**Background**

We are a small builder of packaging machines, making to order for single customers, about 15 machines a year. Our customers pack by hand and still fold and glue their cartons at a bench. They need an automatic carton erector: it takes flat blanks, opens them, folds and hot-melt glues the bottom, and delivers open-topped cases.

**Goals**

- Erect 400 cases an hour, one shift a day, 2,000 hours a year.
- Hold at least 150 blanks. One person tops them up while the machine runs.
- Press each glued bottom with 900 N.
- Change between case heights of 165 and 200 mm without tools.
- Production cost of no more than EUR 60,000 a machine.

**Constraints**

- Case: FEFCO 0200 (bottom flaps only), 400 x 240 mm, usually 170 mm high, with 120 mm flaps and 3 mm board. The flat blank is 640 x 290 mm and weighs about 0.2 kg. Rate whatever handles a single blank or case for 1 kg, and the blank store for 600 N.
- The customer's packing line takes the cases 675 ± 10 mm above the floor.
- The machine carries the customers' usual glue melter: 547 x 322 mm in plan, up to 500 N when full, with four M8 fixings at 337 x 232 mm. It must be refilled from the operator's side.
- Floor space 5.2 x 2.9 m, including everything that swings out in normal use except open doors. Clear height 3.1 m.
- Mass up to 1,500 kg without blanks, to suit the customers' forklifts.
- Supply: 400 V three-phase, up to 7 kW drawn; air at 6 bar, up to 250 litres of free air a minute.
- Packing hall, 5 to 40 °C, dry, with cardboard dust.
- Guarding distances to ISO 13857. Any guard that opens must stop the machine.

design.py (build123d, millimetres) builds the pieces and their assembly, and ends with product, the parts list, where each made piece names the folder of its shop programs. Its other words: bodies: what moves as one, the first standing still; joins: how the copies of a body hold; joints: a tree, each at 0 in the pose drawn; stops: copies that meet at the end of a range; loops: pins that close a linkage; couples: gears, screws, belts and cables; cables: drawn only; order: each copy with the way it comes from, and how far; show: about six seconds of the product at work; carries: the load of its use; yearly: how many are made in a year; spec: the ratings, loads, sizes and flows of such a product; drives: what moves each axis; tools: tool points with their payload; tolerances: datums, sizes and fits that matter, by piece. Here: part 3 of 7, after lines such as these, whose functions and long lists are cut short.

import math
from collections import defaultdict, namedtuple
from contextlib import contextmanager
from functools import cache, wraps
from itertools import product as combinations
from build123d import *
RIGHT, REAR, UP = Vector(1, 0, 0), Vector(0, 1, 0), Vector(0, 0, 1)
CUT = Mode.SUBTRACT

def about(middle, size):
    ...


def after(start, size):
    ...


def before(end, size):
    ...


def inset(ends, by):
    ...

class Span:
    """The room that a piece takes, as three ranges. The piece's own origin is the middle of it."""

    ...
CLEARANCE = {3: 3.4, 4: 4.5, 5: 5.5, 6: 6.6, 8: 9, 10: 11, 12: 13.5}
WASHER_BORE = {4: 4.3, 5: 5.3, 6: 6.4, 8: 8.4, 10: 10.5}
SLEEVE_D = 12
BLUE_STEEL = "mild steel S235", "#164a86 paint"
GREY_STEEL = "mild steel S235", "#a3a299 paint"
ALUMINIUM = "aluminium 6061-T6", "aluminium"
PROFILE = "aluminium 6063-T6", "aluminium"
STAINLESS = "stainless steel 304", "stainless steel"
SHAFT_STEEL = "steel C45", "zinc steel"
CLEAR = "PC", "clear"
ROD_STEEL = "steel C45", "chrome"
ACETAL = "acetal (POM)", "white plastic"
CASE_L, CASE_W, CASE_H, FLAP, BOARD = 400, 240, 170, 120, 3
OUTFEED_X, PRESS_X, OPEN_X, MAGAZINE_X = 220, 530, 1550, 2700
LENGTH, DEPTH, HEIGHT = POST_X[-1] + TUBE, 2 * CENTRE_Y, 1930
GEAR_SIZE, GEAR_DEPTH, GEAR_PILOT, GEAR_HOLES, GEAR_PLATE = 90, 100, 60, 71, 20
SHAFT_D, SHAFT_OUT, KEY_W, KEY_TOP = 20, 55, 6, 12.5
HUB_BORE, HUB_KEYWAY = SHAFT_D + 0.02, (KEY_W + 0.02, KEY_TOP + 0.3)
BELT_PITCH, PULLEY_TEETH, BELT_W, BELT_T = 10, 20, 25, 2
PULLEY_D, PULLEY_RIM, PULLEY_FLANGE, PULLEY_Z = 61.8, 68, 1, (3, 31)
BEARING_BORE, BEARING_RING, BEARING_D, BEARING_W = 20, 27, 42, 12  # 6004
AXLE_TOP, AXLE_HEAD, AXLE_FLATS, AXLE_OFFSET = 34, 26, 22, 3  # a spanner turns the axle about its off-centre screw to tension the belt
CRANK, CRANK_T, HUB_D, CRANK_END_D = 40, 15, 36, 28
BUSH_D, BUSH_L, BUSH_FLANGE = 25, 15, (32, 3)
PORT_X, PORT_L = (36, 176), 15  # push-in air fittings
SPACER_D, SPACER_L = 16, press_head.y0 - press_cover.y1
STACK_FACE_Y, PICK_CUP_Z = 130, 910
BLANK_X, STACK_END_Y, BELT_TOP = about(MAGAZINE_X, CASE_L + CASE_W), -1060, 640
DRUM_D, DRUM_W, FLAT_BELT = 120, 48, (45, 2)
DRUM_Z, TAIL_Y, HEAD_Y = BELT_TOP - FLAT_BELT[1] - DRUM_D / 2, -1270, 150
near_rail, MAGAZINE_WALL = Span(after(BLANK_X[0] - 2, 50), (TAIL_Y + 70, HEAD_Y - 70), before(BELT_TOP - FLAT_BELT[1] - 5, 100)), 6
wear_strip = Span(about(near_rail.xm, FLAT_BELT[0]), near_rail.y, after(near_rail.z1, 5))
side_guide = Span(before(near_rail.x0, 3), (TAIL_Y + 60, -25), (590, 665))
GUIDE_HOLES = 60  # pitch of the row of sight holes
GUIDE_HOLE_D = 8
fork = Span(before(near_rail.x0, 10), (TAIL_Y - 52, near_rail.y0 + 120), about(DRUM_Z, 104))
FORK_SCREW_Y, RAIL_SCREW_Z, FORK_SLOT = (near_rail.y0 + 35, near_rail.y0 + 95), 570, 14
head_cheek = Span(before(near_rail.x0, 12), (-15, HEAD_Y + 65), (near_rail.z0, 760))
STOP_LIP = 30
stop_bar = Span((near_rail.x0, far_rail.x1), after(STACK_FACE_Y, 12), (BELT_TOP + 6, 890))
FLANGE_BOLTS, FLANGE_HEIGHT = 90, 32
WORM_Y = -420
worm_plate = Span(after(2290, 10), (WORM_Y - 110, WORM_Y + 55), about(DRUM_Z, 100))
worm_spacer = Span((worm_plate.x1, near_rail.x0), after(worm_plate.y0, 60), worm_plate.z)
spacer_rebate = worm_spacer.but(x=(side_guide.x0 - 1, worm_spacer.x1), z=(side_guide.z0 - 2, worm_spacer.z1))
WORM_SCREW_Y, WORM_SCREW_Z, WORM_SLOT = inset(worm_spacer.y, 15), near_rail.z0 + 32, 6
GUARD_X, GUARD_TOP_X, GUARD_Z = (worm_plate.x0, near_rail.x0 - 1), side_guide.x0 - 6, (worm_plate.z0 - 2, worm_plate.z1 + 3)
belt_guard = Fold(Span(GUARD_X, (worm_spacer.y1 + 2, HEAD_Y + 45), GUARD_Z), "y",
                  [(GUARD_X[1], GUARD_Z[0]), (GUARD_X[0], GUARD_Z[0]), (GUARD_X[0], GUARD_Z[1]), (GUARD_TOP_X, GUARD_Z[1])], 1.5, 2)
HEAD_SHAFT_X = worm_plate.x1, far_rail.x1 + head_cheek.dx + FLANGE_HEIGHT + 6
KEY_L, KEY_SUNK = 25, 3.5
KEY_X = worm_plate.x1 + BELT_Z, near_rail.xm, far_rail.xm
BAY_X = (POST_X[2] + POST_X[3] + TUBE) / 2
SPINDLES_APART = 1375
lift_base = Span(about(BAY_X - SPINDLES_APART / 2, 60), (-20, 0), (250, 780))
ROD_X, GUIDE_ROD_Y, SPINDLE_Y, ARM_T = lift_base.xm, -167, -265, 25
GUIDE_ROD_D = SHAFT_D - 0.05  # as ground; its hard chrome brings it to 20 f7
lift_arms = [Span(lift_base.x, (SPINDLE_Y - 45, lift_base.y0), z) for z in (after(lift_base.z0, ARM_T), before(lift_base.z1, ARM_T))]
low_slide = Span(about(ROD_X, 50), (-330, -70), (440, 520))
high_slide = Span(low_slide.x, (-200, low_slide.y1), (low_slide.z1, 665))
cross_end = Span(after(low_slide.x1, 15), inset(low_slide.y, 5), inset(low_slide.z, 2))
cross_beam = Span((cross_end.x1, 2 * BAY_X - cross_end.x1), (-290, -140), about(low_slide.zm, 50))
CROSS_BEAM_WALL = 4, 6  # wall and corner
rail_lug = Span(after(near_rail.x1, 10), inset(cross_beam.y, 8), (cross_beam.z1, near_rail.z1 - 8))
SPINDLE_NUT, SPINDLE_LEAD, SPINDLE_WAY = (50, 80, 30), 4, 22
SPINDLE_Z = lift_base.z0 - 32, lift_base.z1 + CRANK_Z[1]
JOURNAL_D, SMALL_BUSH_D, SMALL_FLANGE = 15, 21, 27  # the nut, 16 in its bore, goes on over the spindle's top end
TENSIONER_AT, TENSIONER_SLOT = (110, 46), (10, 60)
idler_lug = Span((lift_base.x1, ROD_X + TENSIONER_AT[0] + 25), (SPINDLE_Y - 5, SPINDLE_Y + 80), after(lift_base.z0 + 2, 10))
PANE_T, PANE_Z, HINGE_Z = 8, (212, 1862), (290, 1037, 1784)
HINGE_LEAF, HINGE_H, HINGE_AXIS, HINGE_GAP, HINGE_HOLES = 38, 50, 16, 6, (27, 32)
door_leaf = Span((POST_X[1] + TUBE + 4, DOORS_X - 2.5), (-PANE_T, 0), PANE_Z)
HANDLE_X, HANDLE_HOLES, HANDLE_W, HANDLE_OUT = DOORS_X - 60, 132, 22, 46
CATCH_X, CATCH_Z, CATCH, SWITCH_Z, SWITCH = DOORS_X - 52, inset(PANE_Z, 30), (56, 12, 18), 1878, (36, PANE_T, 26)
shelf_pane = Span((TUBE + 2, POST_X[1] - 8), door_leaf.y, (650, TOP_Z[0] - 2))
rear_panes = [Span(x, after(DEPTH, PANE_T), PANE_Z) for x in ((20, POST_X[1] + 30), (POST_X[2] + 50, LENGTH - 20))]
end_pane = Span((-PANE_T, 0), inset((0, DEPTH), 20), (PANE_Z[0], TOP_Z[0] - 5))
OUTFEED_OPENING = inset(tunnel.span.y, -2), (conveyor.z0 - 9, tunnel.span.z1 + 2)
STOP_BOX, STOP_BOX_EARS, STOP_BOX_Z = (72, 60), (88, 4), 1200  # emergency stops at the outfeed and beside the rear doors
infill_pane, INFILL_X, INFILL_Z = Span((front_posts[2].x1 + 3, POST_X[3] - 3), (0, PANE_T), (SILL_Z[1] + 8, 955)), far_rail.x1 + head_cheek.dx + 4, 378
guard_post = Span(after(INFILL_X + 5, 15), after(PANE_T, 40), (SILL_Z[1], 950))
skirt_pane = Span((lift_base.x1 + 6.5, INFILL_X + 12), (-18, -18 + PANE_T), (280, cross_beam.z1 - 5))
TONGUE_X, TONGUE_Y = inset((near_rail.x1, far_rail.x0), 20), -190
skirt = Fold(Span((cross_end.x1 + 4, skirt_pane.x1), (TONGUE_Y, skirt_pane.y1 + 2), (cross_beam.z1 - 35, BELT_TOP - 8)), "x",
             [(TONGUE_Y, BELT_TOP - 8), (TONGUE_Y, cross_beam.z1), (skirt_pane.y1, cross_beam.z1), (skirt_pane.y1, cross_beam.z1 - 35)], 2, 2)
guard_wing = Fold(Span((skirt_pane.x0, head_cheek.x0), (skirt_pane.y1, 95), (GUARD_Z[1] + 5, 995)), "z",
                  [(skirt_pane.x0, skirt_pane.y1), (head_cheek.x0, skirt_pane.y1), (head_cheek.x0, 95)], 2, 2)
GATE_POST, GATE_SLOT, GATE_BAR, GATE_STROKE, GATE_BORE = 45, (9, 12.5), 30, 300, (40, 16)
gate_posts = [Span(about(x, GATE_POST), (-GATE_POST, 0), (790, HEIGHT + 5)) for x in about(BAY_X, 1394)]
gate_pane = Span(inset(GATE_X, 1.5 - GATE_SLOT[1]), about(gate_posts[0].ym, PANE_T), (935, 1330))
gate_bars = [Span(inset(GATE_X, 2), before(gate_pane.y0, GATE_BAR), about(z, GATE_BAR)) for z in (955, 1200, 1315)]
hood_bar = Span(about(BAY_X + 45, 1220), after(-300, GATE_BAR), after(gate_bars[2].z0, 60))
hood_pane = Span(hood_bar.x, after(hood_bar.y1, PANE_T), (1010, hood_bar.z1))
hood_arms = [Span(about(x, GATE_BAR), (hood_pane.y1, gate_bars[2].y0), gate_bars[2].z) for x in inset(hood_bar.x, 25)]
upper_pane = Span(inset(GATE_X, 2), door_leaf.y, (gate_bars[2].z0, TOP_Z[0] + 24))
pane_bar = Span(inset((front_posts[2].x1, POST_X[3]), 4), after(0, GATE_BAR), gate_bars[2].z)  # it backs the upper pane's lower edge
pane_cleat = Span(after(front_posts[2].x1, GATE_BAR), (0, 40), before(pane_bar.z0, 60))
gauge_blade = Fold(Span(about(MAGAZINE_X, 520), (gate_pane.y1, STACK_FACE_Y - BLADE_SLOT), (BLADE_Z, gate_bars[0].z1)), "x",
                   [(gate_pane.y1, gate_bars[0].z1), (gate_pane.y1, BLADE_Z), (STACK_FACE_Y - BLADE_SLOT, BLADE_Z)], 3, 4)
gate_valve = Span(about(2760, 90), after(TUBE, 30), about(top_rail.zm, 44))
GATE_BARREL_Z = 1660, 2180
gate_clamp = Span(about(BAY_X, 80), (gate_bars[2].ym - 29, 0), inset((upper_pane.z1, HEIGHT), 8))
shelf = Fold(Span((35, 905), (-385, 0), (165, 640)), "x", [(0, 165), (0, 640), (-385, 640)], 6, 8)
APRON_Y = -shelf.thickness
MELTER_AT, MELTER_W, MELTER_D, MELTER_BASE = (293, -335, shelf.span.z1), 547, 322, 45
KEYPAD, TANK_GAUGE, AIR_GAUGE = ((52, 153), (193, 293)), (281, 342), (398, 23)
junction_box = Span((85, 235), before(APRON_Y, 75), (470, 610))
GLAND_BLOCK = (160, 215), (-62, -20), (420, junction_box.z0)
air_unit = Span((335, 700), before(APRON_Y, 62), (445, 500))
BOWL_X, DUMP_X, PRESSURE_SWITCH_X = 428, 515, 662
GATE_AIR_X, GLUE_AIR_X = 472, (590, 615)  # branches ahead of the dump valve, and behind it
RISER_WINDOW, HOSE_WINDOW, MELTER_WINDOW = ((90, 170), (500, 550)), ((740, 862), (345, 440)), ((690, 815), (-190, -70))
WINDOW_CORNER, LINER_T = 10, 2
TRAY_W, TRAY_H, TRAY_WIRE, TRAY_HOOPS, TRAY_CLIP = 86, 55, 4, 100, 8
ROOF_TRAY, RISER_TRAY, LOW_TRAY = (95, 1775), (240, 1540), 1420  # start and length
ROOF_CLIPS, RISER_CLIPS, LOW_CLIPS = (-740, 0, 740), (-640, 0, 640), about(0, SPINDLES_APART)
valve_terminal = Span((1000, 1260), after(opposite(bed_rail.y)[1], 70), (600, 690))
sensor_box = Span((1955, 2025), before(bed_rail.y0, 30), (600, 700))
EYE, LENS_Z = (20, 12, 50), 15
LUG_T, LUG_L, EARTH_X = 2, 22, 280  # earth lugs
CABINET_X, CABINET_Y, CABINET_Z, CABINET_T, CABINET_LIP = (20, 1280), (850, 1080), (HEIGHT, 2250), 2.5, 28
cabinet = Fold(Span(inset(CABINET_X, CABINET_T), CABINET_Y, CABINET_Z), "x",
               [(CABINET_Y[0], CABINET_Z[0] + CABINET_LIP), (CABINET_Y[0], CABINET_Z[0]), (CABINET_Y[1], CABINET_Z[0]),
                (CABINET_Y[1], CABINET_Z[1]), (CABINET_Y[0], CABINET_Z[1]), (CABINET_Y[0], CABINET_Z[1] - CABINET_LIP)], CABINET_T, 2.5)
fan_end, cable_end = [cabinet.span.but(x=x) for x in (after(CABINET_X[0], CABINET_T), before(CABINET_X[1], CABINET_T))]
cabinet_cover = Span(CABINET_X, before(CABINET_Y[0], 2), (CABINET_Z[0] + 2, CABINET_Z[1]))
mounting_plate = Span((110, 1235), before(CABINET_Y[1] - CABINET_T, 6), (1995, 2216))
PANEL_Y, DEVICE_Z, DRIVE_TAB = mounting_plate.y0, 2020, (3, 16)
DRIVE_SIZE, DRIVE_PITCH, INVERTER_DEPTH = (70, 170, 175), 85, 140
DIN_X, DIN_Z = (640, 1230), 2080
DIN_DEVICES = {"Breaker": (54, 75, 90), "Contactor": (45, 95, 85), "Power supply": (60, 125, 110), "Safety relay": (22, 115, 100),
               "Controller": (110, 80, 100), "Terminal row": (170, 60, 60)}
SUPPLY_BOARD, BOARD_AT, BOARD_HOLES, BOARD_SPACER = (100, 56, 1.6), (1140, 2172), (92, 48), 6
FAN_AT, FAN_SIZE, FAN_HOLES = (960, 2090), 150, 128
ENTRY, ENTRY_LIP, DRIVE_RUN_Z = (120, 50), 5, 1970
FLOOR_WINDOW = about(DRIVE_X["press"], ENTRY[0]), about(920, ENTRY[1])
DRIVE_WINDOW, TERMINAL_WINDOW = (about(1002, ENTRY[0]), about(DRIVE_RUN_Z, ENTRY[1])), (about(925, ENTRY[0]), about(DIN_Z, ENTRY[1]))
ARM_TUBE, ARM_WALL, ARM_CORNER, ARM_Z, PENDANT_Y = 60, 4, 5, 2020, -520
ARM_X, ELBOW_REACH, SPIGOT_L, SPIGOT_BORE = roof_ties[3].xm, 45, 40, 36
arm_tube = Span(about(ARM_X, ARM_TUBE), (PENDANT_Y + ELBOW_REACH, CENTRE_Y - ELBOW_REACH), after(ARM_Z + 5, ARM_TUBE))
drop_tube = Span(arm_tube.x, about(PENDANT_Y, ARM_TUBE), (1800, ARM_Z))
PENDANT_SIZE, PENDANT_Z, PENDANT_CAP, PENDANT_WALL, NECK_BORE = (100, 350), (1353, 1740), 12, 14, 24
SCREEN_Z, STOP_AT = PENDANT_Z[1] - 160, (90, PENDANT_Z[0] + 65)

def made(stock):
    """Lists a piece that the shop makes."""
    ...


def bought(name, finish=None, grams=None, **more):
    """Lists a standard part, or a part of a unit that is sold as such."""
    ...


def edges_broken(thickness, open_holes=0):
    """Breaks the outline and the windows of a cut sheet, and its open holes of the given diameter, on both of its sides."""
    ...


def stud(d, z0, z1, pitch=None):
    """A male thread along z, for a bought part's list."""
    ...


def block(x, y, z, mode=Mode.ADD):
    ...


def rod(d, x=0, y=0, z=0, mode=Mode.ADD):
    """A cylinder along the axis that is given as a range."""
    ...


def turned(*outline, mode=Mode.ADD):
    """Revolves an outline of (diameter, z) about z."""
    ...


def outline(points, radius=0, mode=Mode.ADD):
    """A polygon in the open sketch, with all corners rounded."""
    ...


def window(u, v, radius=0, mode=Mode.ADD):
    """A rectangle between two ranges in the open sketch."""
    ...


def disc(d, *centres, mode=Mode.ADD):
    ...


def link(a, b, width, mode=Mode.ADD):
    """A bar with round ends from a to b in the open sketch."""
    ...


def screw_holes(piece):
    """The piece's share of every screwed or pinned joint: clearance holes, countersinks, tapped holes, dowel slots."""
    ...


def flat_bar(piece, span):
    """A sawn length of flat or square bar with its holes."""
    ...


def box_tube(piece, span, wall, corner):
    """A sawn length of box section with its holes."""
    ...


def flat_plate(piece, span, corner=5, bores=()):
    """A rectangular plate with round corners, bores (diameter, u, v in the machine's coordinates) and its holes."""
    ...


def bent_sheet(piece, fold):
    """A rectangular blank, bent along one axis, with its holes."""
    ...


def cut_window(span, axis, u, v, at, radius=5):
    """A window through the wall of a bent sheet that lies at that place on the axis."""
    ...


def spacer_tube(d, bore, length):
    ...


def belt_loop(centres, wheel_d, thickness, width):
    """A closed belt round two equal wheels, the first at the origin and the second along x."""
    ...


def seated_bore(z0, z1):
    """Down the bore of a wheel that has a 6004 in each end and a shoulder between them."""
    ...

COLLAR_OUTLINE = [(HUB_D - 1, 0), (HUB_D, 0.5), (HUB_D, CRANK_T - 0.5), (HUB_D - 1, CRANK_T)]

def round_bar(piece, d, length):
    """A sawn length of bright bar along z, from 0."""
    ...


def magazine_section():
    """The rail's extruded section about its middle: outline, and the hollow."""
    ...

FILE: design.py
def magazine_rail(piece):
    with BuildPart() as part:
        with BuildSketch(Plane.XZ):
            outline(magazine_section()[0])
            outline(magazine_section()[1], mode=CUT)
        extrude(amount=near_rail.dy / 2, both=True)
        screw_holes(piece)
    return part.part


@made(PROFILE)
def make_near_rail():
    return magazine_rail("Near rail")


@made(PROFILE)
def make_far_rail():
    return magazine_rail("Far rail")


@made(ACETAL)
def make_wear_strip():
    return flat_bar("Wear strip", wear_strip)


@made(STAINLESS)
@edges_broken(side_guide.dx, open_holes=GUIDE_HOLE_D)
def make_side_guide():
    guide = side_guide
    with BuildPart() as part:
        with BuildSketch(guide.face("x")):
            window(guide.y, guide.z, 6)
            disc(GUIDE_HOLE_D, *[(y, near_rail.z1 - 6) for y in row(inset(guide.y, 50), GUIDE_HOLES)], mode=CUT)
        extrude(amount=guide.dx / 2, both=True)
        screw_holes("Side guide")
    return part.part


@made(ALUMINIUM)
def make_fork():
    with BuildPart() as part:
        with BuildSketch(fork.face("x")):
            disc(fork.dz, (TAIL_Y, DRUM_Z))
            window((TAIL_Y, fork.y1), (fork.z0 - 2, side_guide.z0 - 2), 4)  # it reaches down over the belt's nip
            for y in FORK_SCREW_Y:  # the slots tension the belt
                link((y - FORK_SLOT / 2, RAIL_SCREW_Z), (y + FORK_SLOT / 2, RAIL_SCREW_Z), CLEARANCE[8], CUT)
        extrude(amount=fork.dx / 2, both=True)
        screw_holes("Fork")
    return part.part


@made(ALUMINIUM)
def make_head_cheek():
    cheek = head_cheek
    with BuildPart() as part:
        with BuildSketch(cheek.face("x")):
            outline([(cheek.y0, cheek.z0), (cheek.y1, cheek.z0), (cheek.y1, DRUM_Z + 35), (stop_bar.y1 + 12, cheek.z1), (stop_bar.y0 - 40, cheek.z1), (cheek.y0, side_guide.z1)], 6)
            disc(SHAFT_D + 4, (HEAD_Y, DRUM_Z), mode=CUT)
        extrude(amount=cheek.dx / 2, both=True)
        screw_holes("Head cheek")
    return part.part


@made(ALUMINIUM)
def make_stop_bar():
    with BuildPart() as part:
        with BuildSketch(stop_bar.face("y")):
            window(stop_bar.x, stop_bar.z, 5)
            window(inset(stop_bar.x, STOP_LIP), after(stop_bar.z0 + STOP_LIP, stop_bar.dz), 20, CUT)
        extrude(amount=stop_bar.dy / 2, both=True)
        screw_holes("Stop bar")
    return part.part


DRUM_ENDS = about(0, DRUM_W)
DRUM_CROWN = [(DRUM_D - 3, DRUM_ENDS[0]), (DRUM_D - 1, DRUM_ENDS[0] + 1), (DRUM_D, DRUM_ENDS[0] + 10)]  # the crown keeps the belt in the middle
DRUM_OUTLINE = DRUM_CROWN + [(d, -z) for d, z in DRUM_CROWN[::-1]]
HEAD_DRUM_BORE = [(SHAFT_D + 1, DRUM_ENDS[1]), (HUB_BORE, DRUM_ENDS[1] - 0.5), (HUB_BORE, DRUM_ENDS[0])]
TAIL_AXLE_END = [(BEARING_BORE - 1, -near_rail.dx / 2), (BEARING_BORE + 0.01, 0.5 - near_rail.dx / 2),
                 (BEARING_BORE + 0.01, DRUM_ENDS[0] + BEARING_W), (AXLE_HEAD, DRUM_ENDS[0] + BEARING_W)]
TAIL_AXLE_OUTLINE = TAIL_AXLE_END + [(d, -z) for d, z in TAIL_AXLE_END[::-1]]


@made(ALUMINIUM)
def make_tail_drum():
    with BuildPart() as part:
        turned(*DRUM_OUTLINE, *seated_bore(*DRUM_ENDS))
    return part.part


@made(ALUMINIUM)
def make_head_drum():
    with BuildPart() as part:
        turned(*DRUM_OUTLINE, *HEAD_DRUM_BORE)
        block((0, HUB_KEYWAY[1]), about(0, HUB_KEYWAY[0]), DRUM_ENDS, CUT)
        screw_holes("Head drum")
    return part.part


@made(STAINLESS)
def make_tail_axle():
    with BuildPart() as part:
        turned((0, -near_rail.dx / 2), *TAIL_AXLE_OUTLINE, (0, near_rail.dx / 2))
        screw_holes("Tail axle")
    return part.part


@made(SHAFT_STEEL)
def make_head_shaft():
    with BuildPart() as part:
        rod(SHAFT_D, (0, HEAD_SHAFT_X[1] - HEAD_SHAFT_X[0]))
        with BuildSketch(Plane.XY.offset(SHAFT_D / 2 - KEY_SUNK)):
            with Locations(*[(x - HEAD_SHAFT_X[0], 0) for x in KEY_X]):
                SlotOverall(KEY_L, KEY_W)
        extrude(amount=KEY_W, mode=CUT)
    return part.part


@bought("DIN 6885 key A 6 x 6 x 25", "steel", 7)
def make_key():
    with BuildPart() as part:
        with BuildSketch():
            SlotOverall(KEY_L - 0.02, KEY_W - 0.02)
        extrude(amount=KEY_TOP - SHAFT_D / 2 + KEY_SUNK)
    return part.part


@bought("flat belt 45 x 2, 3220 long, high grip, spliced in place", "#33352f plastic", 340, material="rubber NBR")
def make_magazine_belt():
    return belt_loop(HEAD_Y - TAIL_Y, DRUM_D, FLAT_BELT[1], FLAT_BELT[0])


@bought("timing belt AT10 x 25, 1340 long, steel cords", "#3a3a36 plastic", 210, material="TPU")
def make_feed_belt():
    return belt_loop(HEAD_Y - WORM_Y, PULLEY_D, BELT_T, BELT_W)


FLANGE_UNIT = "flange bearing unit UCFL 204, sealed"


@bought(FLANGE_UNIT, "#44505a paint", 330)
def make_flange_housing():
    with BuildPart() as part:
        with BuildSketch():
            disc(60, (0, 0))
            link((0, -FLANGE_BOLTS / 2), (0, FLANGE_BOLTS / 2), 24)
        extrude(amount=11)
        rod(56, z=(0, FLANGE_HEIGHT - 10))
        rod(29.1, z=(0, FLANGE_HEIGHT), mode=CUT)
        rod(36.1, z=(5.9, 16.1), mode=CUT)
        screw_holes("Flange housing")
    return part.part


@bought(FLANGE_UNIT, "steel", 120)
def make_flange_insert():
    with BuildPart() as part:
        turned((SHAFT_D, 1), (29, 1), (29, 6), (36, 6), (36, 16), (29, 16), (29, FLANGE_HEIGHT), (SHAFT_D, FLANGE_HEIGHT))
        screw_holes("Flange insert")
    return part.part


WORM = "three-phase motor 400 V 0.18 kW 1400 rpm with thermal switch and worm gearbox 100:1, 60 Nm"


@bought(WORM, "#b9bcb8 paint", 3500)
def make_worm_gearbox():
    with BuildPart() as part:
        block((-45, 90), about(0, 96), (-96, 0))
        fillet(part.edges().filter_by(Axis.Z), 14)
        rod(GEAR_PILOT, z=(0, 3))
        rod(70, z=(-104, -96))
        rod(SHAFT_D + 0.1, z=(-40, 3), mode=CUT)
        rod(40.1, z=(-30.1, -9.9), mode=CUT)
        screw_holes("Worm gearbox")
    return part.part


@bought(WORM, "steel", 330)
def make_worm_shaft():
    with BuildPart() as part:
        turned((0, -39), (SHAFT_D, -39), (SHAFT_D, -30), (40, -30), (40, -10), (SHAFT_D, -10), (SHAFT_D, 44), (SHAFT_D - 2, 45), (0, 45))
        block((0, KEY_TOP), about(0, KEY_W), after(16, KEY_L))
    return part.part


@bought(WORM, "black paint", 4300)
def make_worm_motor():
    x, z = 50, -53
    with BuildPart() as part:
        block(about(x, 102), (48, 220), about(z, 102))
        chamfer(part.edges().filter_by(Axis.Y), 14)
        block(after(x + 51, 22), (75, 150), about(z, 70))  # terminal box
        with Locations(pointing((x, 220, z), REAR)):  # fan cowl
            turned((0, 0), (104, 0), (104, 50), (88, 62), (60, 62), (60, 59), (0, 59))
    return part.part


@made(ALUMINIUM)
def make_worm_plate():
    with BuildPart() as part:
        with BuildSketch(worm_plate.face("x")):
            window(worm_plate.y, worm_plate.z, 5)
            disc(GEAR_PILOT + 0.5, (WORM_Y, DRUM_Z), mode=CUT)
            for y in WORM_SCREW_Y:  # the slots tension the belt
                link((y - WORM_SLOT / 2, WORM_SCREW_Z), (y + WORM_SLOT / 2, WORM_SCREW_Z), CLEARANCE[8], CUT)
        extrude(amount=worm_plate.dx / 2, both=True)
        screw_holes("Worm plate")
    return part.part


@made(STAINLESS)
@edges_broken(belt_guard.thickness)
def make_belt_guard():
    span = belt_guard.span
    with BuildPart() as part:
        add(bent_sheet("Belt guard", belt_guard))
        with Locations(span.origin):  # the worm plate takes the place of its back, and its flanges step back at the head cheek
            block(about(span.x0, 12), (span.y0, worm_plate.y1 + WORM_SLOT), inset(span.z, -5), CUT)
            block((head_cheek.x0 - 2, span.x1), (head_cheek.y0 - 2, span.y1), inset(span.z, -5), CUT)
    return part.part


@bought("spacer tube 16 x 6.6 x 88, aluminium", "aluminium", 40)
def make_guard_spacer():
    return spacer_tube(SPACER_D, CLEARANCE[6], near_rail.x0 - GUARD_X[0])


@made(ALUMINIUM)
def make_worm_spacer():
    with BuildPart() as part:
        add(flat_bar("Worm spacer", worm_spacer))
        with Locations(worm_spacer.origin):
            block(spacer_rebate.x, spacer_rebate.y, spacer_rebate.z, CUT)
    return part.part


# ---- Magazine height
@made(GREY_STEEL)
def make_lift_base():
    return flat_bar("Lift base", lift_base)


def bracket_arm(piece, arm, seat):
    """Its seats for the spindle's bush and the guide rod are drilled and reamed after welding, from its outer face, in one box jig with the other arm's."""
    with BuildPart() as part:
        Box(*arm.size)
        with Locations(arm.origin):
            rod(seat, ROD_X, SPINDLE_Y, arm.z, CUT)
            rod(HUB_BORE, ROD_X, GUIDE_ROD_Y, arm.z, CUT)
        screw_holes(piece)
    return part.part


@made(GREY_STEEL)
def make_lift_arm():
    return bracket_arm("Lift arm", lift_arms[0], BUSH_D)


@made(GREY_STEEL)
def make_top_arm():
    return bracket_arm("Top arm", lift_arms[1], SMALL_BUSH_D)


@made(GREY_STEEL)
def make_idler_lug():
    with BuildPart() as part:
        with BuildSketch(idler_lug.face("z")):
            window(idler_lug.x, idler_lug.y, 3)
            link(*[(ROD_X + TENSIONER_AT[0], SPINDLE_Y - AXLE_OFFSET + y) for y in TENSIONER_SLOT], CLEARANCE[8], CUT)
        extrude(amount=idler_lug.dz / 2, both=True)
    return part.part


@made(ROD_STEEL)
def make_guide_rod():
    return round_bar("Guide rod", GUIDE_ROD_D, lift_base.dz)


@made(ALUMINIUM)
def make_low_slide():
    with BuildPart() as part:
        Box(*low_slide.size)
        with Locations(low_slide.origin):
            rod(BUSH_D, ROD_X, GUIDE_ROD_Y, low_slide.z, CUT)
            rod(SPINDLE_WAY, ROD_X, SPINDLE_Y, low_slide.z, CUT)
        screw_holes("Low slide")
    return part.part


@made(ALUMINIUM)
def make_high_slide():
    with BuildPart() as part:
        Box(*high_slide.size)
        with Locations(high_slide.origin):
            rod(BUSH_D, ROD_X, GUIDE_ROD_Y, high_slide.z, CUT)
        screw_holes("High slide")
    return part.part


@made(GREY_STEEL)
def make_cross_beam():
    return box_tube("Cross beam", cross_beam, *CROSS_BEAM_WALL)


@made(GREY_STEEL)
def make_cross_end():
    return flat_plate("Cross end", cross_end, 3)


@made(GREY_STEEL)
def make_rail_lug():
    return flat_plate("Rail lug", rail_lug, 3)


LEAD_SCREW = "lead screw Tr 20 x 4, whirled from bar, with plain ends of 20 and 15 and a bronze block nut"


@bought(LEAD_SCREW, "steel", 1250)
def make_spindle():  # the thread, which locks itself at its lead of 4 degrees, is drawn plain
    with BuildPart() as part:
        rod(SHAFT_D, z=(SPINDLE_Z[0], lift_arms[1].z0 - 0.5))
        rod(JOURNAL_D, z=SPINDLE_Z)
        block((0, KEY_TOP), about(0, KEY_W), after(SPINDLE_Z[0] + 4, KEY_L))
        screw_holes("Spindle")
    return part.part


@bought(LEAD_SCREW, "bronze", 900)
def make_spindle_nut():
    with BuildPart() as part:
        Box(*SPINDLE_NUT)
        rod(SHAFT_D + 0.1, z=about(0, SPINDLE_NUT[2]), mode=CUT)
        screw_holes("Spindle nut")
    return part.part


JOURNAL_BORE = JOURNAL_D + 0.02
SPINDLE_COLLAR_BORE = [(JOURNAL_D + 1, CRANK_T), (JOURNAL_BORE, CRANK_T - 0.5), (JOURNAL_BORE, 0)]


@made(STAINLESS)
def make_spindle_collar():
    with BuildPart() as part:
        turned(*COLLAR_OUTLINE, *SPINDLE_COLLAR_BORE)
        screw_holes("Spindle collar")
    return part.part


@bought("timing belt AT10 x 25, 2960 long, steel cords", "#3a3a36 plastic", 470, material="TPU")
def make_spindle_belt():
    centres = Wire.make_polygon([(0, 0), (SPINDLES_APART, 0), TENSIONER_AT])
    with BuildPart() as part:
        with BuildSketch():
            add(Face(centres.offset_2d(PULLEY_D / 2 + BELT_T), [centres.offset_2d(PULLEY_D / 2)]))
        extrude(amount=BELT_W / 2, both=True)
    return part.part


@bought("hand crank 125, cast iron, bore 15, with revolving handle", "black paint", 520, material="cast iron")
def make_hand_crank():
    with BuildPart() as part:
        turned((0, CRANK_T + 1), (JOURNAL_BORE, CRANK_T + 1), (JOURNAL_BORE, 0), (HUB_D, 0), (HUB_D, 44), (HUB_D - 8, 50), (0, 50))
        with BuildSketch(Plane.XY.offset(32)):
            link((0, 0), (125, 0), 22)
        extrude(amount=12)
        with Locations((125, 0, 44)):
            turned((0, 0), (14, 0), (24, 50), (20, 72), (0, 75))
        screw_holes("Hand crank")
    return part.part


# ---- What the machine works on
CARDBOARD = "#b08b58 paint"


@bought("bundle of corrugated blanks, FEFCO 0200, 640 x 290, 198 pieces", CARDBOARD, 36000, prop=True)
def make_blank_stack():
    height, count = CASE_H + FLAP, 33
    with BuildPart() as part:
        with BuildSketch():  # the folded edges of the blanks, six to a rib
            edge = [(BLANK_X[1] - MAGAZINE_X - 3 * (k % 2), y) for k, y in enumerate(row((STACK_END_Y, STACK_FACE_Y), (STACK_FACE_Y - STACK_END_Y + 1) / (2 * count)))]
            outline(edge + [(-x, y) for x, y in edge[::-1]])
        extrude(amount=height)
        block(about(BLANK_X[0] + CASE_L - MAGAZINE_X, 6), (STACK_END_Y, STACK_FACE_Y), (0, FLAP), CUT)  # the slot between the flaps
    return part.part


# ---- Doors and panes
@made(CLEAR)
def make_door_leaf():
    return flat_plate("Door leaf", door_leaf)


@made(CLEAR)
def make_shelf_pane():
    return flat_plate("Shelf pane", shelf_pane)


@made(CLEAR)
def make_press_pane():
    return flat_plate("Press pane", rear_panes[0])


@made(CLEAR)
def make_picker_pane():
    return flat_plate("Picker pane", rear_panes[1])


@made(CLEAR)
def make_end_pane():
    return flat_plate("End pane", end_pane)


@made(CLEAR)
def make_outfeed_pane():
    with BuildPart() as part:
        add(flat_plate("Outfeed pane", end_pane))
        cut_window(end_pane, "x", *OUTFEED_OPENING, end_pane.xm)
    return part.part

@made(CLEAR)
def make_infill_pane():
    pane = infill_pane
    with BuildPart() as part:
        with BuildSketch(pane.face("y")):
            outline([(pane.x0, pane.z0), (pane.x1, pane.z0), (pane.x1, pane.z1), (INFILL_X, pane.z1), (INFILL_X, INFILL_Z), (pane.x0, INFILL_Z)], 8)
        extrude(amount=pane.dy / 2, both=True)
        screw_holes("Infill pane")
    return part.part


@made(BLUE_STEEL)
def make_guard_post():
    return flat_bar("Guard post", guard_post)


@made(STAINLESS)
@edges_broken(skirt.thickness)
def make_skirt():
    span = skirt.span
    with BuildPart() as part:
        add(bent_sheet("Skirt", skirt))
        with Locations(span.origin):  # only its tongue reaches between the rails' lugs
            for x in ((span.x0, TONGUE_X[0]), (TONGUE_X[1], span.x1)):
                block(x, (span.y0, cross_beam.y1), span.z, CUT)
    return part.part


@made(CLEAR)
def make_skirt_pane():
    return flat_plate("Skirt pane", skirt_pane)


@made(STAINLESS)
def make_guard_wing():
    return bent_sheet("Guard wing", guard_wing)


@bought("surface box 72 x 72 x 60 for an emergency stop, IP65, tapped M22 x 1", "#e2c018 plastic", 110, material="PC")
def make_stop_box():
    (width, depth), (holes_apart, ear_t) = STOP_BOX, STOP_BOX_EARS
    with BuildPart() as part:
        block(about(0, width), about(0, width), (0, depth))
        block(about(0, 24), about(0, holes_apart + 16), (0, ear_t))
        fillet(part.edges().filter_by(Axis.Z), 3)
        block(about(0, width - 6), about(0, width - 6), (ear_t, depth - PENDANT_WALL), CUT)
        screw_holes("Stop box")
    return part.part


HINGE = "screw-on hinge 76 x 50, polyamide with steel pin, for panes of 8"


@bought(HINGE, "black plastic", 45, material="PA6-GF30")
def make_hinge_base():
    with BuildPart() as part:
        block((-HINGE_LEAF, 0), (-HINGE_AXIS, 0), about(0, HINGE_H))
        fillet(part.edges().filter_by(Axis.Y).group_by(Axis.X)[0], 6)
        rod(14, 0, -HINGE_AXIS, about(0, HINGE_H))
        rod(14.4, 0, -HINGE_AXIS, about(0, 24.2), CUT)
        rod(6, 0, -HINGE_AXIS, about(0, 26))
        screw_holes("Hinge base")
    return part.part


@bought(HINGE, "black plastic", 20, material="PA6-GF30")
def make_hinge_leaf():
    with BuildPart() as part:
        block((7.2, HINGE_LEAF), (-HINGE_AXIS, -PANE_T), about(0, HINGE_H))
        fillet(part.edges().filter_by(Axis.Y).group_by(Axis.X)[-1], 6)
        rod(14, 0, -HINGE_AXIS, about(0, 24))
        block((3, 8), after(-HINGE_AXIS, 5), about(0, 24))
        rod(6.05, 0, -HINGE_AXIS, about(0, 24), CUT)
        screw_holes("Hinge leaf")
    return part.part


@bought("bow handle 132, polyamide, with M6 inserts", "black plastic", 85, material="PA6-GF30")
def make_door_handle():
    with BuildPart() as part:
        with BuildSketch(Plane.YZ):
            window(about(0, 2 * HANDLE_OUT), about(0, HANDLE_HOLES + HANDLE_W), 26)
            window(about(0, 2 * HANDLE_OUT - 26), about(0, HANDLE_HOLES - HANDLE_W), 12, CUT)
            window((0, 100), (-100, 100), mode=CUT)
        extrude(amount=HANDLE_W / 2, both=True)
        fillet([edge for edge in part.edges() if abs(edge.center().X) > HANDLE_W / 2 - 1 and edge.center().Y < -1], 4)
        screw_holes("Door handle")
    return part.part


def small_block(piece, size):
    with BuildPart() as part:
        Box(*size)
        fillet(part.edges().filter_by(Axis.Y), 3)
        screw_holes(piece)
    return part.part


@bought("coded door keeper with steel tongue", "zinc steel", 70)
def make_door_catch():
    with BuildPart() as part:
        add(small_block("Door catch", CATCH))
        block(about(0, 14), before(CATCH[1] / 2, 4), (CATCH[2] / 2, SWITCH_Z - CATCH_Z[1] + 6))  # it lies on the switch
    return part.part


@bought("coded safety switch 24 V, two contacts, with holding magnet 40 N", "#c8c8c0 plastic", 25, material="PBT-GF30")
def make_door_switch():
    return small_block("Door switch", SWITCH)


# ---- Gate
def slotted_section():
    """A square extrusion with a T-slot in each side."""
    half, (mouth, depth) = GATE_POST / 2, GATE_SLOT
    slot = [(half, mouth / 2), (half - 4, mouth / 2), (half - 4, 10), (half - 7, 10), (half - depth, mouth / 2)]
    side = [(half, 2 - half)] + [(u, -v) for u, v in slot] + slot[::-1] + [(half, half - 2)]
    return [(u * c - v * s, u * s + v * c) for c, s in ((1, 0), (0, 1), (-1, 0), (0, -1)) for u, v in side]


@made(PROFILE)
def make_gate_post():
    with BuildPart() as part:
        with BuildSketch():
            outline(slotted_section())
        extrude(amount=gate_posts[0].dz / 2, both=True)
        screw_holes("Gate post")
    return part.part


@made(CLEAR)
def make_gate_pane():
    return flat_plate("Gate pane", gate_pane)


@made(CLEAR)
def make_hood_pane():
    return flat_plate("Hood pane", hood_pane)


@made(CLEAR)
def make_upper_pane():
    return flat_plate("Upper pane", upper_pane)


@made(ALUMINIUM)
def make_pane_bar():
    return flat_bar("Pane bar", pane_bar)


@made(ALUMINIUM)
def make_pane_cleat():
    return flat_bar("Pane cleat", pane_cleat)


@bought("spacer sleeve 12 x 8.4 x 8, steel", "zinc steel", 3.6)
def make_pane_sleeve():
    return spacer_tube(SLEEVE_D, WASHER_BORE[8], PANE_T)


@made(STAINLESS)
def make_gauge_blade():
    return bent_sheet("Gauge blade", gauge_blade)


@made(ALUMINIUM)
def make_gate_bar():
    return flat_bar("Gate bar", gate_bars[0])


@made(ALUMINIUM)
def make_gate_top_bar():
    return flat_bar("Gate top bar", gate_bars[2])


@made(ALUMINIUM)
def make_hood_arm():
    return flat_bar("Hood arm", hood_arms[0])


@made(ALUMINIUM)
def make_hood_bar():
    return flat_bar("Hood bar", hood_bar)


GATE_UNIT = "round air cylinder 40 x 300 with pilot check valve and two safety position switches 24 V"
GATE_PISTON_Z = GATE_BARREL_Z[0] + 50


@bought(GATE_UNIT, "aluminium", 1300)
def make_gate_barrel():
    (z0, z1), (bore, rod_d) = GATE_BARREL_Z, GATE_BORE
    with BuildPart() as part:
        turned((rod_d + 0.1, z0), (24, z0), (24, z0 + 22), (bore + 6, z0 + 22), (bore + 6, z1 - 20), (24, z1 - 20), (24, z1), (0, z1))
        rod(bore, z=after(GATE_PISTON_Z, GATE_STROKE + 30), mode=CUT)
        rod(rod_d + 0.1, z=(z0, GATE_PISTON_Z), mode=CUT)
    return part.part


@bought(GATE_UNIT, "chrome", 850, threads=[stud(10, gate_bars[2].z1, gate_bars[2].z1 - 18)])
def make_gate_rod():
    (bore, rod_d), z = GATE_BORE, gate_bars[2].z1
    with BuildPart() as part:
        turned((0, z - 18), (10, z - 18), (10, z), (26, z), (26, z + 24), (rod_d, z + 30), (rod_d, GATE_PISTON_Z), (bore - 0.1, GATE_PISTON_Z),
               (bore - 0.1, GATE_PISTON_Z + 30), (0, GATE_PISTON_Z + 30))
    return part.part


@bought("5/3 valve 24 V G1/8, vented in the middle, with a balancing regulator of 1.7 bar", "#6f7a84 plastic", 240)
def make_gate_valve():
    return small_block("Gate valve", gate_valve.size)


@bought("slit cylinder clamp 46, aluminium", "black paint", 380, material="aluminium 6061-T6")
def make_gate_clamp():
    with BuildPart() as part:
        Box(*gate_clamp.size)
        fillet(part.edges().filter_by(Axis.Z).group_by(Axis.Y)[0], 3)
        with Locations(gate_clamp.origin):
            rod(GATE_BORE[0] + 6, BAY_X, gate_bars[2].ym, gate_clamp.z, CUT)
            block((BAY_X, gate_clamp.x1), about(gate_bars[2].ym, 1.5), gate_clamp.z, CUT)  # the right screw draws the slit shut
        screw_holes("Gate clamp")
    return part.part


# ---- Shelf and melter
@made(BLUE_STEEL)
@edges_broken(shelf.thickness)
def make_shelf():
    span = shelf.span
    with BuildPart() as part:
        add(bent_sheet("Shelf", shelf))
        fillet(part.edges().filter_by(Axis.Z).group_by(Axis.Y)[0], 20)
        cut_window(span, "y", *RISER_WINDOW, APRON_Y, WINDOW_CORNER)
        cut_window(span, "y", *HOSE_WINDOW, APRON_Y, WINDOW_CORNER)
        cut_window(span, "z", *MELTER_WINDOW, span.z1, WINDOW_CORNER)
    return part.part


def edge_liner(opening):
    """Lines a window of the shelf; its lip lies on the sheet at z = 0."""
    width, height = (b - a for a, b in opening)
    with BuildPart() as part:
        for grow, amount in ((0, -shelf.thickness), (2 * LINER_T, LINER_T)):
            with BuildSketch():
                RectangleRounded(width + 2 * grow, height + 2 * grow, WINDOW_CORNER + grow)
                RectangleRounded(width - 2 * LINER_T, height - 2 * LINER_T, WINDOW_CORNER - LINER_T, mode=CUT)
            extrude(amount=amount)
    return part.part


@bought("ribbed edge protector, 245 long", "black plastic", 10, material="PVC")
def make_riser_liner():
    return edge_liner(RISER_WINDOW)


@bought("ribbed edge protector, 420 long", "black plastic", 17, material="PVC")
def make_hose_liner():
    return edge_liner(HOSE_WINDOW)


@bought("ribbed edge protector, 475 long", "black plastic", 19, material="PVC")
def make_melter_liner():
    return edge_liner(MELTER_WINDOW)


MELTER = "hot-melt melter, 4 litres, 400 V 3 kW, with air-driven piston pump, pressure relief on loss of air, thermostats and over-temperature cut-out"


@bought(MELTER, "#14708c plastic", 33000)
def make_melter_housing():
    with BuildPart() as part:
        with BuildSketch(Plane.XZ) as side:
            outline([(0, MELTER_BASE), (MELTER_W, MELTER_BASE), (MELTER_W, 315), (330, 318), (215, 374), (0, 330)])
            fillet([v for v in side.vertices() if v.Y > 300], 34)
        extrude(amount=-MELTER_D)
        fillet([e for e in part.edges() if e.center().Z > MELTER_BASE + 1 and abs(e.center().Y - MELTER_D / 2) > MELTER_D / 2 - 1], 16)
        for z, x, y in ((290, (212, 358), (1, 250)), (385, (220, 338), (3, 235)), (488, (236, 312), (26, 215))):  # the tower over the pump
            with BuildSketch(Plane.XY.offset(z)):
                window(x, y, 22)
        loft()
        fillet(part.faces().sort_by(Axis.Z)[-1].edges(), 16)
        with BuildSketch(Plane.XZ):  # the raised sweep across the front
            with Locations((290, 172)):
                Ellipse(200, 78, rotation=14)
        extrude(amount=4, taper=50)
        with BuildSketch(Plane.XZ.offset(-6)):
            window(inset(KEYPAD[0], -10), inset(KEYPAD[1], -10), 10)
            disc(50, TANK_GAUGE)
        extrude(amount=12, mode=CUT)
        block(about(210, 2), (-5, 2), (MELTER_BASE, 400), CUT)  # the seam of the two covers
        for z in (70, 86):
            block((25, 160), (-1, 2), after(z, 5), CUT)
        for z in range(110, 250, 20):  # vents
            block((-1, 3), (70, 250), after(z, 7), CUT)
        for x, y in ((45, 90), (45, 230), (150, 170)):
            rod(14, x, y, (322 + x / 5, 400), CUT)
    return part.part


@bought(MELTER, "stainless steel", 8000)
def make_melter_base():
    with BuildPart() as part:
        block((2, MELTER_W - 2), (2, MELTER_D - 2), (0, MELTER_BASE))
        fillet(part.edges().filter_by(Axis.Z), 12)
        rod(44, AIR_GAUGE[0], (-14, 2), AIR_GAUGE[1])
        for x in range(450, 530, 24):  # hose ports
            rod(16, x, (-6, 2), AIR_GAUGE[1])
        screw_holes("Melter base")
    return part.part


@bought(MELTER, "#8d938f plastic", 80)
def make_melter_keypad():
    with BuildPart() as part:
        block(KEYPAD[0], (3, 6), KEYPAD[1])
        for x, z in combinations(row(inset(KEYPAD[0], 18), 25), row(inset(KEYPAD[1], 18), 35)):
            block(about(x, 15), (2, 3), about(z, 15))
    return part.part


@bought(MELTER, "white plastic", 50)
def make_melter_gauge():
    with BuildPart() as part:
        rod(50, TANK_GAUGE[0], (-8, 6), TANK_GAUGE[1])
        rod(42, TANK_GAUGE[0], (-8, -6), TANK_GAUGE[1], CUT)
    return part.part


@bought("junction box IP65 with mains inlet socket CEE 400 V 32 A, main switch, earth stud, glands and M6 inserts", "#b4b4a8 plastic", 900, material="PC")
def make_junction_box():
    box = junction_box
    with BuildPart() as part:
        Box(*box.size)
        fillet(part.edges().filter_by(Axis.Y), 8)
        with Locations(box.origin):
            block(*GLAND_BLOCK)
            rod(44, box.xm, before(box.y0, 6), box.zm + 20)
            block(about(box.xm, 10), before(box.y0 - 6, 16), about(box.zm + 20, 44))
        screw_holes("Junction box")
    return part.part


AIR_UNIT = "air service unit G1/2 with filter, regulator, safety dump valve 24 V between two branch blocks, and pressure switch"


@bought(AIR_UNIT, "#1c1e22 paint", 1900)
def make_air_unit():
    unit = air_unit
    with BuildPart() as part:
        Box(*unit.size)
        chamfer(part.edges().filter_by(Axis.X), 6)
        with Locations(unit.origin):
            rod(48, BOWL_X, unit.ym, after(unit.z1, 60))
            block(about(DUMP_X, 50), inset(unit.y, 8), (335, unit.z0))
            rod(34, DUMP_X, unit.ym, (262, 335))
            block(about(PRESSURE_SWITCH_X, 36), inset(unit.y, 12), (360, unit.z0))
            rod(20, PRESSURE_SWITCH_X, unit.ym, (305, 360))
            rod(26, unit.x0 + 18, unit.ym, (405, unit.z0))
            for x in (GATE_AIR_X, *GLUE_AIR_X):
                rod(14, x, unit.ym, before(unit.z0, PORT_L))
        screw_holes("Air unit")
    return part.part


@bought(AIR_UNIT, "#cfcfc6 plastic", 120, material="PC")
def make_filter_bowl():
    with BuildPart() as part:
        turned((0, 0), (52, 0), (52, -85), (44, -102), (16, -106), (16, -116), (0, -116))
    return part.part


# ---- Trays, valves and sensors
def wire_tray(piece, length, clips, on_side):
    """Hoops and long wires, along x; the clips are on its floor, or on its side at y = 0."""
    inside, along = 1.4 * TRAY_WIRE, about(0, length)
    with BuildPart() as part:
        for x in row(inset(along, TRAY_WIRE / 2), TRAY_HOOPS):
            with BuildSketch(Plane.YZ.offset(x)):
                window((0, TRAY_W), (0, 2 * TRAY_H), 2 * TRAY_WIRE)
                window(inset((0, TRAY_W), TRAY_WIRE), (TRAY_WIRE, 2 * TRAY_H), TRAY_WIRE, CUT)
                window((0, TRAY_W), (TRAY_H, 2 * TRAY_H), mode=CUT)
        extrude(amount=TRAY_WIRE / 2, both=True)
        with BuildSketch(Plane.YZ):
            disc(TRAY_WIRE, *[(y, inside) for y in (16, TRAY_W / 2, TRAY_W - 16)], *combinations((inside, TRAY_W - inside), (TRAY_H / 2, TRAY_H - 3)))
        extrude(amount=length / 2, both=True)
        for x in clips:
            block(about(x, 24), *(((0, TRAY_CLIP), about(TRAY_H / 2, 24)) if on_side else (about(TRAY_W / 2, 24), (0, TRAY_CLIP))))
        screw_holes(piece)
    return part.part


@bought("wire mesh cable tray 86 x 55 x 1775 with floor clips", "zinc steel", 1100)
def make_roof_tray():
    return wire_tray("Roof tray", ROOF_TRAY[1], ROOF_CLIPS, False)


@bought("wire mesh cable tray 86 x 55 x 1540 with side clips", "zinc steel", 950)
def make_riser_tray():
    return wire_tray("Riser tray", RISER_TRAY[1], RISER_CLIPS, True)


@bought("wire mesh cable tray 86 x 55 x 1420 with side clips", "zinc steel", 880)
def make_low_tray():
    return wire_tray("Low tray", LOW_TRAY, LOW_CLIPS, True)


@bought("valve terminal 24 V with fieldbus node, ten 5/2 valves, four vacuum ejectors and a motor output", "#6f7a84 plastic", 2600)
def make_valve_terminal():
    unit = valve_terminal
    with BuildPart() as part:
        Box(*unit.size)
        with Locations(unit.origin):
            for x in row(inset(unit.x, 26), 16):
                block(about(x, 1.5), before(unit.y1, 6), unit.z, CUT)
        screw_holes("Valve terminal")
    return part.part


@bought("sensor distribution box 24 V, eight sockets M12", "#b4b4a8 plastic", 260, material="PA6-GF30")
def make_sensor_box():
    return small_block("Sensor box", sensor_box.size)


def eye_case(piece):
    with BuildPart() as part:
        add(small_block(piece, EYE))
        rod(12, 0, after(EYE[1] / 2 - 1, 2), LENS_Z, CUT)
    return part.part


@bought("photoelectric sensor 24 V PNP with background suppression", "black plastic", 20, material="ABS")
def make_photo_eye():
    return eye_case("Photo eye")


@bought("safety proximity sensor 24 V, two tested outputs, on while it sees a surface within 60 mm", "#e2c018 plastic", 25, material="ABS")
def make_stack_sensor():
    return eye_case("Stack sensor")


@bought("ring cable lug M5, 4 mm2, with toothed washer", "copper", 3, material="copper")
def make_earth_lug():
    with BuildPart() as part:
        with BuildSketch():
            disc(10, (0, 0))
            window((0, LUG_L), about(0, 5))
            disc(CLEARANCE[5], (0, 0), mode=CUT)
        extrude(amount=LUG_T)
        block(before(LUG_L, 10), about(0, 5), (0, 5))
    return part.part


# ---- Cabinet
@made(BLUE_STEEL)
def make_cabinet_shell():
    with BuildPart() as part:
        add(bent_sheet("Cabinet shell", cabinet))
        cut_window(cabinet.span, "z", *FLOOR_WINDOW, HEIGHT, 8)
    return part.part


@made(BLUE_STEEL)
@edges_broken(CABINET_T)
def make_fan_end():
    return flat_plate("Fan end", fan_end, bores=[(115, *FAN_AT)])


@made(BLUE_STEEL)
@edges_broken(CABINET_T)
def make_cable_end():
    with BuildPart() as part:
        with BuildSketch(cable_end.face("x")):
            window(CABINET_Y, CABINET_Z, 5)
            window(*DRIVE_WINDOW, 8, CUT)
            window(*TERMINAL_WINDOW, 8, CUT)
            for z in range(2140, 2220, 14):  # the air's way out
                link((CABINET_Y[0] + 50, z), (CABINET_Y[1] - 50, z), 6, CUT)
        extrude(amount=CABINET_T / 2, both=True)
    return part.part


@made(BLUE_STEEL)
@edges_broken(cabinet_cover.dy)
def make_cabinet_cover():
    return flat_plate("Cabinet cover", cabinet_cover)


@made(ALUMINIUM)
def make_mounting_plate():
    return flat_plate("Mounting plate", mounting_plate)


@bought("filter fan 24 V 4 W, 55 m3/h, with finger guard", "#c4c4ba plastic", 420, material="ABS")
def make_filter_fan():
    with BuildPart() as part:
        block(about(0, FAN_SIZE), about(0, FAN_SIZE), (0, 16))
        fillet(part.edges().filter_by(Axis.Z), 8)
        rod(114, z=(-45, 0))
        rod(106, z=(-45, 10), mode=CUT)
        for y in range(-42, 43, 12):
            block(about(0, 110), about(y, 6), (10, 16), CUT)
        screw_holes("Filter fan")
    return part.part


@bought("cable entry grommet 120 x 50 with strain relief", "black rubber", 18, material="rubber EPDM")
def make_grommet():  # the inserts that grip each cable are left out
    with BuildPart() as part:
        for z, grow in (((-2, 0), 4), ((0, CABINET_T), 0), (after(CABINET_T, 2), 2)):
            with BuildSketch(Plane.XY.offset(z[0])):
                RectangleRounded(ENTRY[0] + grow, ENTRY[1] + grow, 8 + grow / 2)
                RectangleRounded(ENTRY[0] - ENTRY_LIP, ENTRY[1] - ENTRY_LIP, 5, mode=CUT)
            extrude(amount=z[1] - z[0])
    return part.part


def drive_case(piece, depth):
    """A book-shaped case with fins, plugs and a fixing tab above and below; its back is y = 0."""
    width, _, height = DRIVE_SIZE
    with BuildPart() as part:
        block(about(0, width), (-depth, 0), (0, height))
        block(about(0, 30), (-DRIVE_TAB[0], 0), inset((0, height), -DRIVE_TAB[1]))
        for y in range(-60, -19, 8):
            block(before(width / 2, 14), after(y, 4), (0, height), CUT)
        for z in (20, 75, 130):
            block(about(-12, 18), before(-depth, 12), after(z, 35))
        screw_holes(piece)
    return part.part


@bought("servo drive 400 V 0.75 kW, 2.6 A, 7.8 A peak, with brake output and safe torque off", "#30343a plastic", 1900)
def make_servo_drive():
    return drive_case("Servo drive", DRIVE_SIZE[1])


@bought("frequency inverter 400 V 0.37 kW, 1.3 A, with safe torque off", "#30343a plastic", 1200)
def make_inverter():
    return drive_case("Inverter", INVERTER_DEPTH)


@bought("top-hat rail EN 60715 TS 35 x 7.5, 590 long", "zinc steel", 200)
def make_top_hat_rail():
    side = [(0, 13.5), (-6.5, 13.5), (-6.5, 17.5), (-7.5, 17.5), (-7.5, 12.5), (-1, 12.5)]
    with BuildPart() as part:
        with BuildSketch(Plane.YZ):
            outline(side + [(y, -z) for y, z in side[::-1]])
        extrude(amount=(DIN_X[1] - DIN_X[0]) / 2, both=True)
        screw_holes("Top hat rail")
    return part.part


def din_device(piece):
    """A stepped case that clips on the rail TS 35."""
    width, depth, height = DIN_DEVICES[piece]
    with BuildPart() as part:
        block(about(0, width), (15 - depth, -2), about(0, height))
        block(about(0, width), (-depth, 15 - depth), about(0, 45))
        block(about(0, width), (-7.5, 0), about(0, 28), CUT)
        block(about(0, width), (-7.5, -6.5), about(0, 35), CUT)
    return part.part


@bought("circuit breaker 3-pole C 16 A with spring clip", "#d8d8d0 plastic", 360)
def make_breaker():
    return din_device("Breaker")


@bought("contactor 3-pole 400 V 18 A, coil 24 V, with spring clip", "#8a9096 plastic", 380)
def make_contactor():
    return din_device("Contactor")


@bought("power supply 400 V to 24 V 10 A with spring clip", "aluminium", 950)
def make_power_supply():
    return din_device("Power supply")


@bought("safety relay 24 V, two channels, with spring clip", "#e2c018 plastic", 200)
def make_safety_relay():
    return din_device("Safety relay")


@bought("motion PLC 24 V with fieldbus, 32 inputs, 16 outputs and spring clip", "#4a525a plastic", 700)
def make_controller():
    return din_device("Controller")


@bought("row of 32 terminal blocks 4 mm2 with earth terminals, end clamps and spring clip", "#9a9a94 plastic", 420)
def make_terminal_row():
    return din_device("Terminal row")


@made(("FR4", "green plastic"))
def make_supply_board():
    with BuildPart() as part:
        with BuildSketch():
            Rectangle(*SUPPLY_BOARD[:2])
            with GridLocations(*BOARD_HOLES, 2, 2):
                Circle(1.6, mode=CUT)
        extrude(amount=SUPPLY_BOARD[2])
    return part.part


@bought("spacer sleeve 6 x 3.2 x 6, polyamide", "white plastic", 0.2, material="PA6")
def make_board_spacer():
    return spacer_tube(6, 3.2, BOARD_SPACER)


# ---- Pendant
PALE = "#c9cac0 paint"
SPIGOT = ARM_TUBE - 2 * ARM_WALL - 0.2


@made((PROFILE[0], PALE))
def make_arm_tube():
    return box_tube("Arm tube", arm_tube, ARM_WALL, ARM_CORNER)


@made((PROFILE[0], PALE))
def make_drop_tube():
    return box_tube("Drop tube", drop_tube, ARM_WALL, ARM_CORNER)


@bought("support arm elbow for tube 60 x 60, die-cast", "#9c9d94 paint", 620)
def make_arm_elbow():
    way = about(0, SPIGOT_BORE)
    with BuildPart() as part:
        block(about(0, SPIGOT), about(0, SPIGOT), (-SPIGOT_L, 0))
        block(after(ELBOW_REACH, SPIGOT_L), about(0, SPIGOT), about(arm_tube.zm - ARM_Z, SPIGOT))
        chamfer(part.edges().filter_by(lambda edge: abs(edge.length - SPIGOT_L) < 0.01), 1.5)
        with BuildSketch(Plane.XZ):
            outline([(-58, 0), (ELBOW_REACH, 0), (ELBOW_REACH, 74), (28, 74), (-58, 8)])
        extrude(amount=38, both=True)
        with BuildSketch(Plane.XZ):  # the cable's way
            outline([(way[0], -50), (way[1], -50), (way[1], 17), (100, 17), (100, 53), (12, 53), (way[0], 30)])
        extrude(amount=SPIGOT_BORE / 2, both=True, mode=CUT)
        screw_holes("Arm elbow")
    return part.part


@bought("support arm foot for tube 60 x 60, die-cast", "#9c9d94 paint", 480)
def make_arm_foot():
    with BuildPart() as part:
        block(about(0, 76), about(0, 116), (0, 8))
        block(about(0, ARM_TUBE), about(0, ARM_TUBE), (0, ARM_Z - HEIGHT))
        fillet(part.edges().filter_by(Axis.Z), 5)
        block(about(0, SPIGOT + 0.2), about(0, SPIGOT + 0.2), (8, 100), CUT)
        block(about(0, 20), (-40, 0), (8, 40), CUT)
        screw_holes("Arm foot")
    return part.part


SWIVEL = "support arm swivel coupling for tube 60 x 60, with stops"


@bought(SWIVEL, "#9c9d94 paint", 420)
def make_pendant_neck():
    with BuildPart() as part:
        block(about(0, SPIGOT), about(0, SPIGOT), after(drop_tube.z0, SPIGOT_L))
        chamfer(part.edges().filter_by(Axis.Z), 1.5)
        turned((0, drop_tube.z0), (74, drop_tube.z0), (74, drop_tube.z0 - 8), (50, drop_tube.z0 - 14), (50, PENDANT_Z[1] + 4), (62, PENDANT_Z[1] + 4),
               (62, PENDANT_Z[1]), (0, PENDANT_Z[1]))
        block(about(0, SPIGOT_BORE), about(0, SPIGOT_BORE), after(drop_tube.z0, SPIGOT_L), CUT)
        rod(NECK_BORE, z=(PENDANT_Z[1], drop_tube.z0), mode=CUT)
        screw_holes("Pendant neck")
    return part.part


@bought("command enclosure 350 x 363 x 100, extruded", "#bfc3c2 paint", 4500)
def make_pendant_housing():
    (depth, width), z = PENDANT_SIZE, inset(PENDANT_Z, PENDANT_CAP)
    with BuildPart() as part:
        with BuildSketch(Plane.XY.offset(z[0])):
            RectangleRounded(depth, width, 18)
            disc(200, *[(-depth / 2 - 99, y) for y in range(-136, 137, 34)], mode=CUT)  # shallow flutes down the back
            window((6 - depth / 2, depth / 2 - PENDANT_WALL), about(0, width - 70), 8, CUT)
        extrude(amount=z[1] - z[0])
        block((0, depth), about(0, 230), about(SCREEN_Z, 170), CUT)
        screw_holes("Pendant housing")
    return part.part


@bought("end cap for command enclosure 350 x 100, die-cast", "#3c4044 paint", 600, material="aluminium A380")
def make_pendant_cap():
    with BuildPart() as part:
        with BuildSketch():
            RectangleRounded(PENDANT_SIZE[0] + 6, PENDANT_SIZE[1] + 6, 20)
        extrude(amount=PENDANT_CAP)
        chamfer(part.faces().sort_by(Axis.Z)[-1].edges(), 3)
        rod(NECK_BORE, z=(0, PENDANT_CAP), mode=CUT)
        screw_holes("Pendant cap")
    return part.part


@bought(SWIVEL, "#9c9d94 paint", 200)
def make_pendant_swivel():
    with BuildPart() as part:
        with BuildSketch():
            SlotOverall(130, 84, 90)
        extrude(amount=8)
        turned((0, 8), (84, 8), (70, 24), (0, 24))
        turned((0, 0), (62.2, 0), (62.2, 4.1), (50.1, 4.1), (50.1, 24), (0, 24), mode=CUT)
        screw_holes("Pendant swivel")
    return part.part


@bought("touch panel 10 inch, 24 V 12 W, with start key", "#15181c plastic", 450)
def make_touch_panel():
    with BuildPart() as part:
        block((0, 6), about(0, 280), about(0, 220))
        block((5, 6), about(0, 225), about(10, 160), CUT)
        rod(22, (6, 10), -90, -90)
        screw_holes("Touch panel")
    return part.part


@bought("emergency stop button 40, two NC contacts 24 V, collar M22 x 1", "red plastic", 30, threads=[stud(22, 0, -PENDANT_WALL)])
def make_stop_button():
    with BuildPart() as part:
        turned((0, -30), (16, -30), (16, -PENDANT_WALL), (22, -PENDANT_WALL), (22, 0), (30, 0), (30, 10), (22, 12), (22, 20), (40, 22), (40, 30), (30, 35), (0, 36))
    return part.part


@bought("corrugated case, FEFCO 0200, 400 x 240 x 170", CARDBOARD, 210, prop=True)
def make_case():
    with BuildPart() as part:
        block(about(0, CASE_L), about(0, CASE_W), (0, CASE_H))
        block(about(0, CASE_L - 2 * BOARD), about(0, CASE_W - 2 * BOARD), (2 * BOARD, CASE_H), CUT)
    return part.part


# ==================== Fitting: places, screws, joints and the steps of assembly
places, bodies, order = defaultdict(list), defaultdict(list, frame=[]), []
joins, joints, stops, loops, couples, drives, cables, ports = [], [], [], [], [], [], [], {}
Copy = namedtuple("Copy", "name piece at span wall body")
Setup = namedtuple("Setup", "at body steps")
setups, riveted_after, reamed_together = [Setup(Location(), "frame", order)], {}, set()


@contextmanager
def setup(at=Location(), body=None):
    """Fits what follows in a unit's own coordinates, or to another body."""
    last = setups[-1]
    setups.append(Setup(last.at * at, body or last.body, last.steps))
    yield
    setups.pop()


@contextmanager
def bench(name, come, travel=60):
    """Builds what follows aside, then brings it in as one group."""
    last, steps = setups[-1], []
    setups.append(last._replace(steps=steps))
    yield
    setups.pop()
    name = f"{name} {len(last.steps)}"
    last.steps.extend([{"group": name, "steps": steps}, {"put": ["@" + name], **way_in(come, travel)}])


def axes(origin, x, z):
    return Location(Plane(origin, x, z))


def half_turn(point, axis):
    return Pos(point) * Rot(*(axis * 180)) * Pos(-Vector(point))


def numbers(vector):
    return [round(v, 4) + 0.0 for v in vector]


def spot(point):
    return numbers((setups[-1].at * Pos(Vector(point))).position)


def heading(way):
    return numbers(Vector(spot(way)) - setups[-1].at.position)


def grid(x, y, z):
    """Every combination of the given coordinates, each a number or several."""
    return list(combinations(*[v if isinstance(v, (tuple, list)) else [v] for v in (x, y, z)]))


def row(ends, most):
    """Even steps from end to end, none longer than most."""
    count = math.ceil((ends[1] - ends[0]) / most)
    return [ends[0] + k * (ends[1] - ends[0]) / count for k in range(count + 1)]


def place(piece, where, turn=(0, 0, 0), body=None, wall=0):
    """One copy, at a Span, a point or a Location."""
    span = where if isinstance(where, Span) else None
    at = where if isinstance(where, Location) else Location(tuple(span.middle if span else where), turn)
    places[piece].append(setups[-1].at * at)
    copy = Copy(f"{piece}-{len(places[piece])}", piece, places[piece][-1], span, wall, body or setups[-1].body)
    bodies[copy.body].append(copy.name)
    return copy


def way_in(come, travel):
    """One straight move, several (from the place outward), or a word for a belt that is wound in place."""
    if isinstance(come, str):
        return {"in_place": come}
    return {"path": [heading(move) for move in come]} if isinstance(come, list) else {"from": heading(come), "travel": travel}
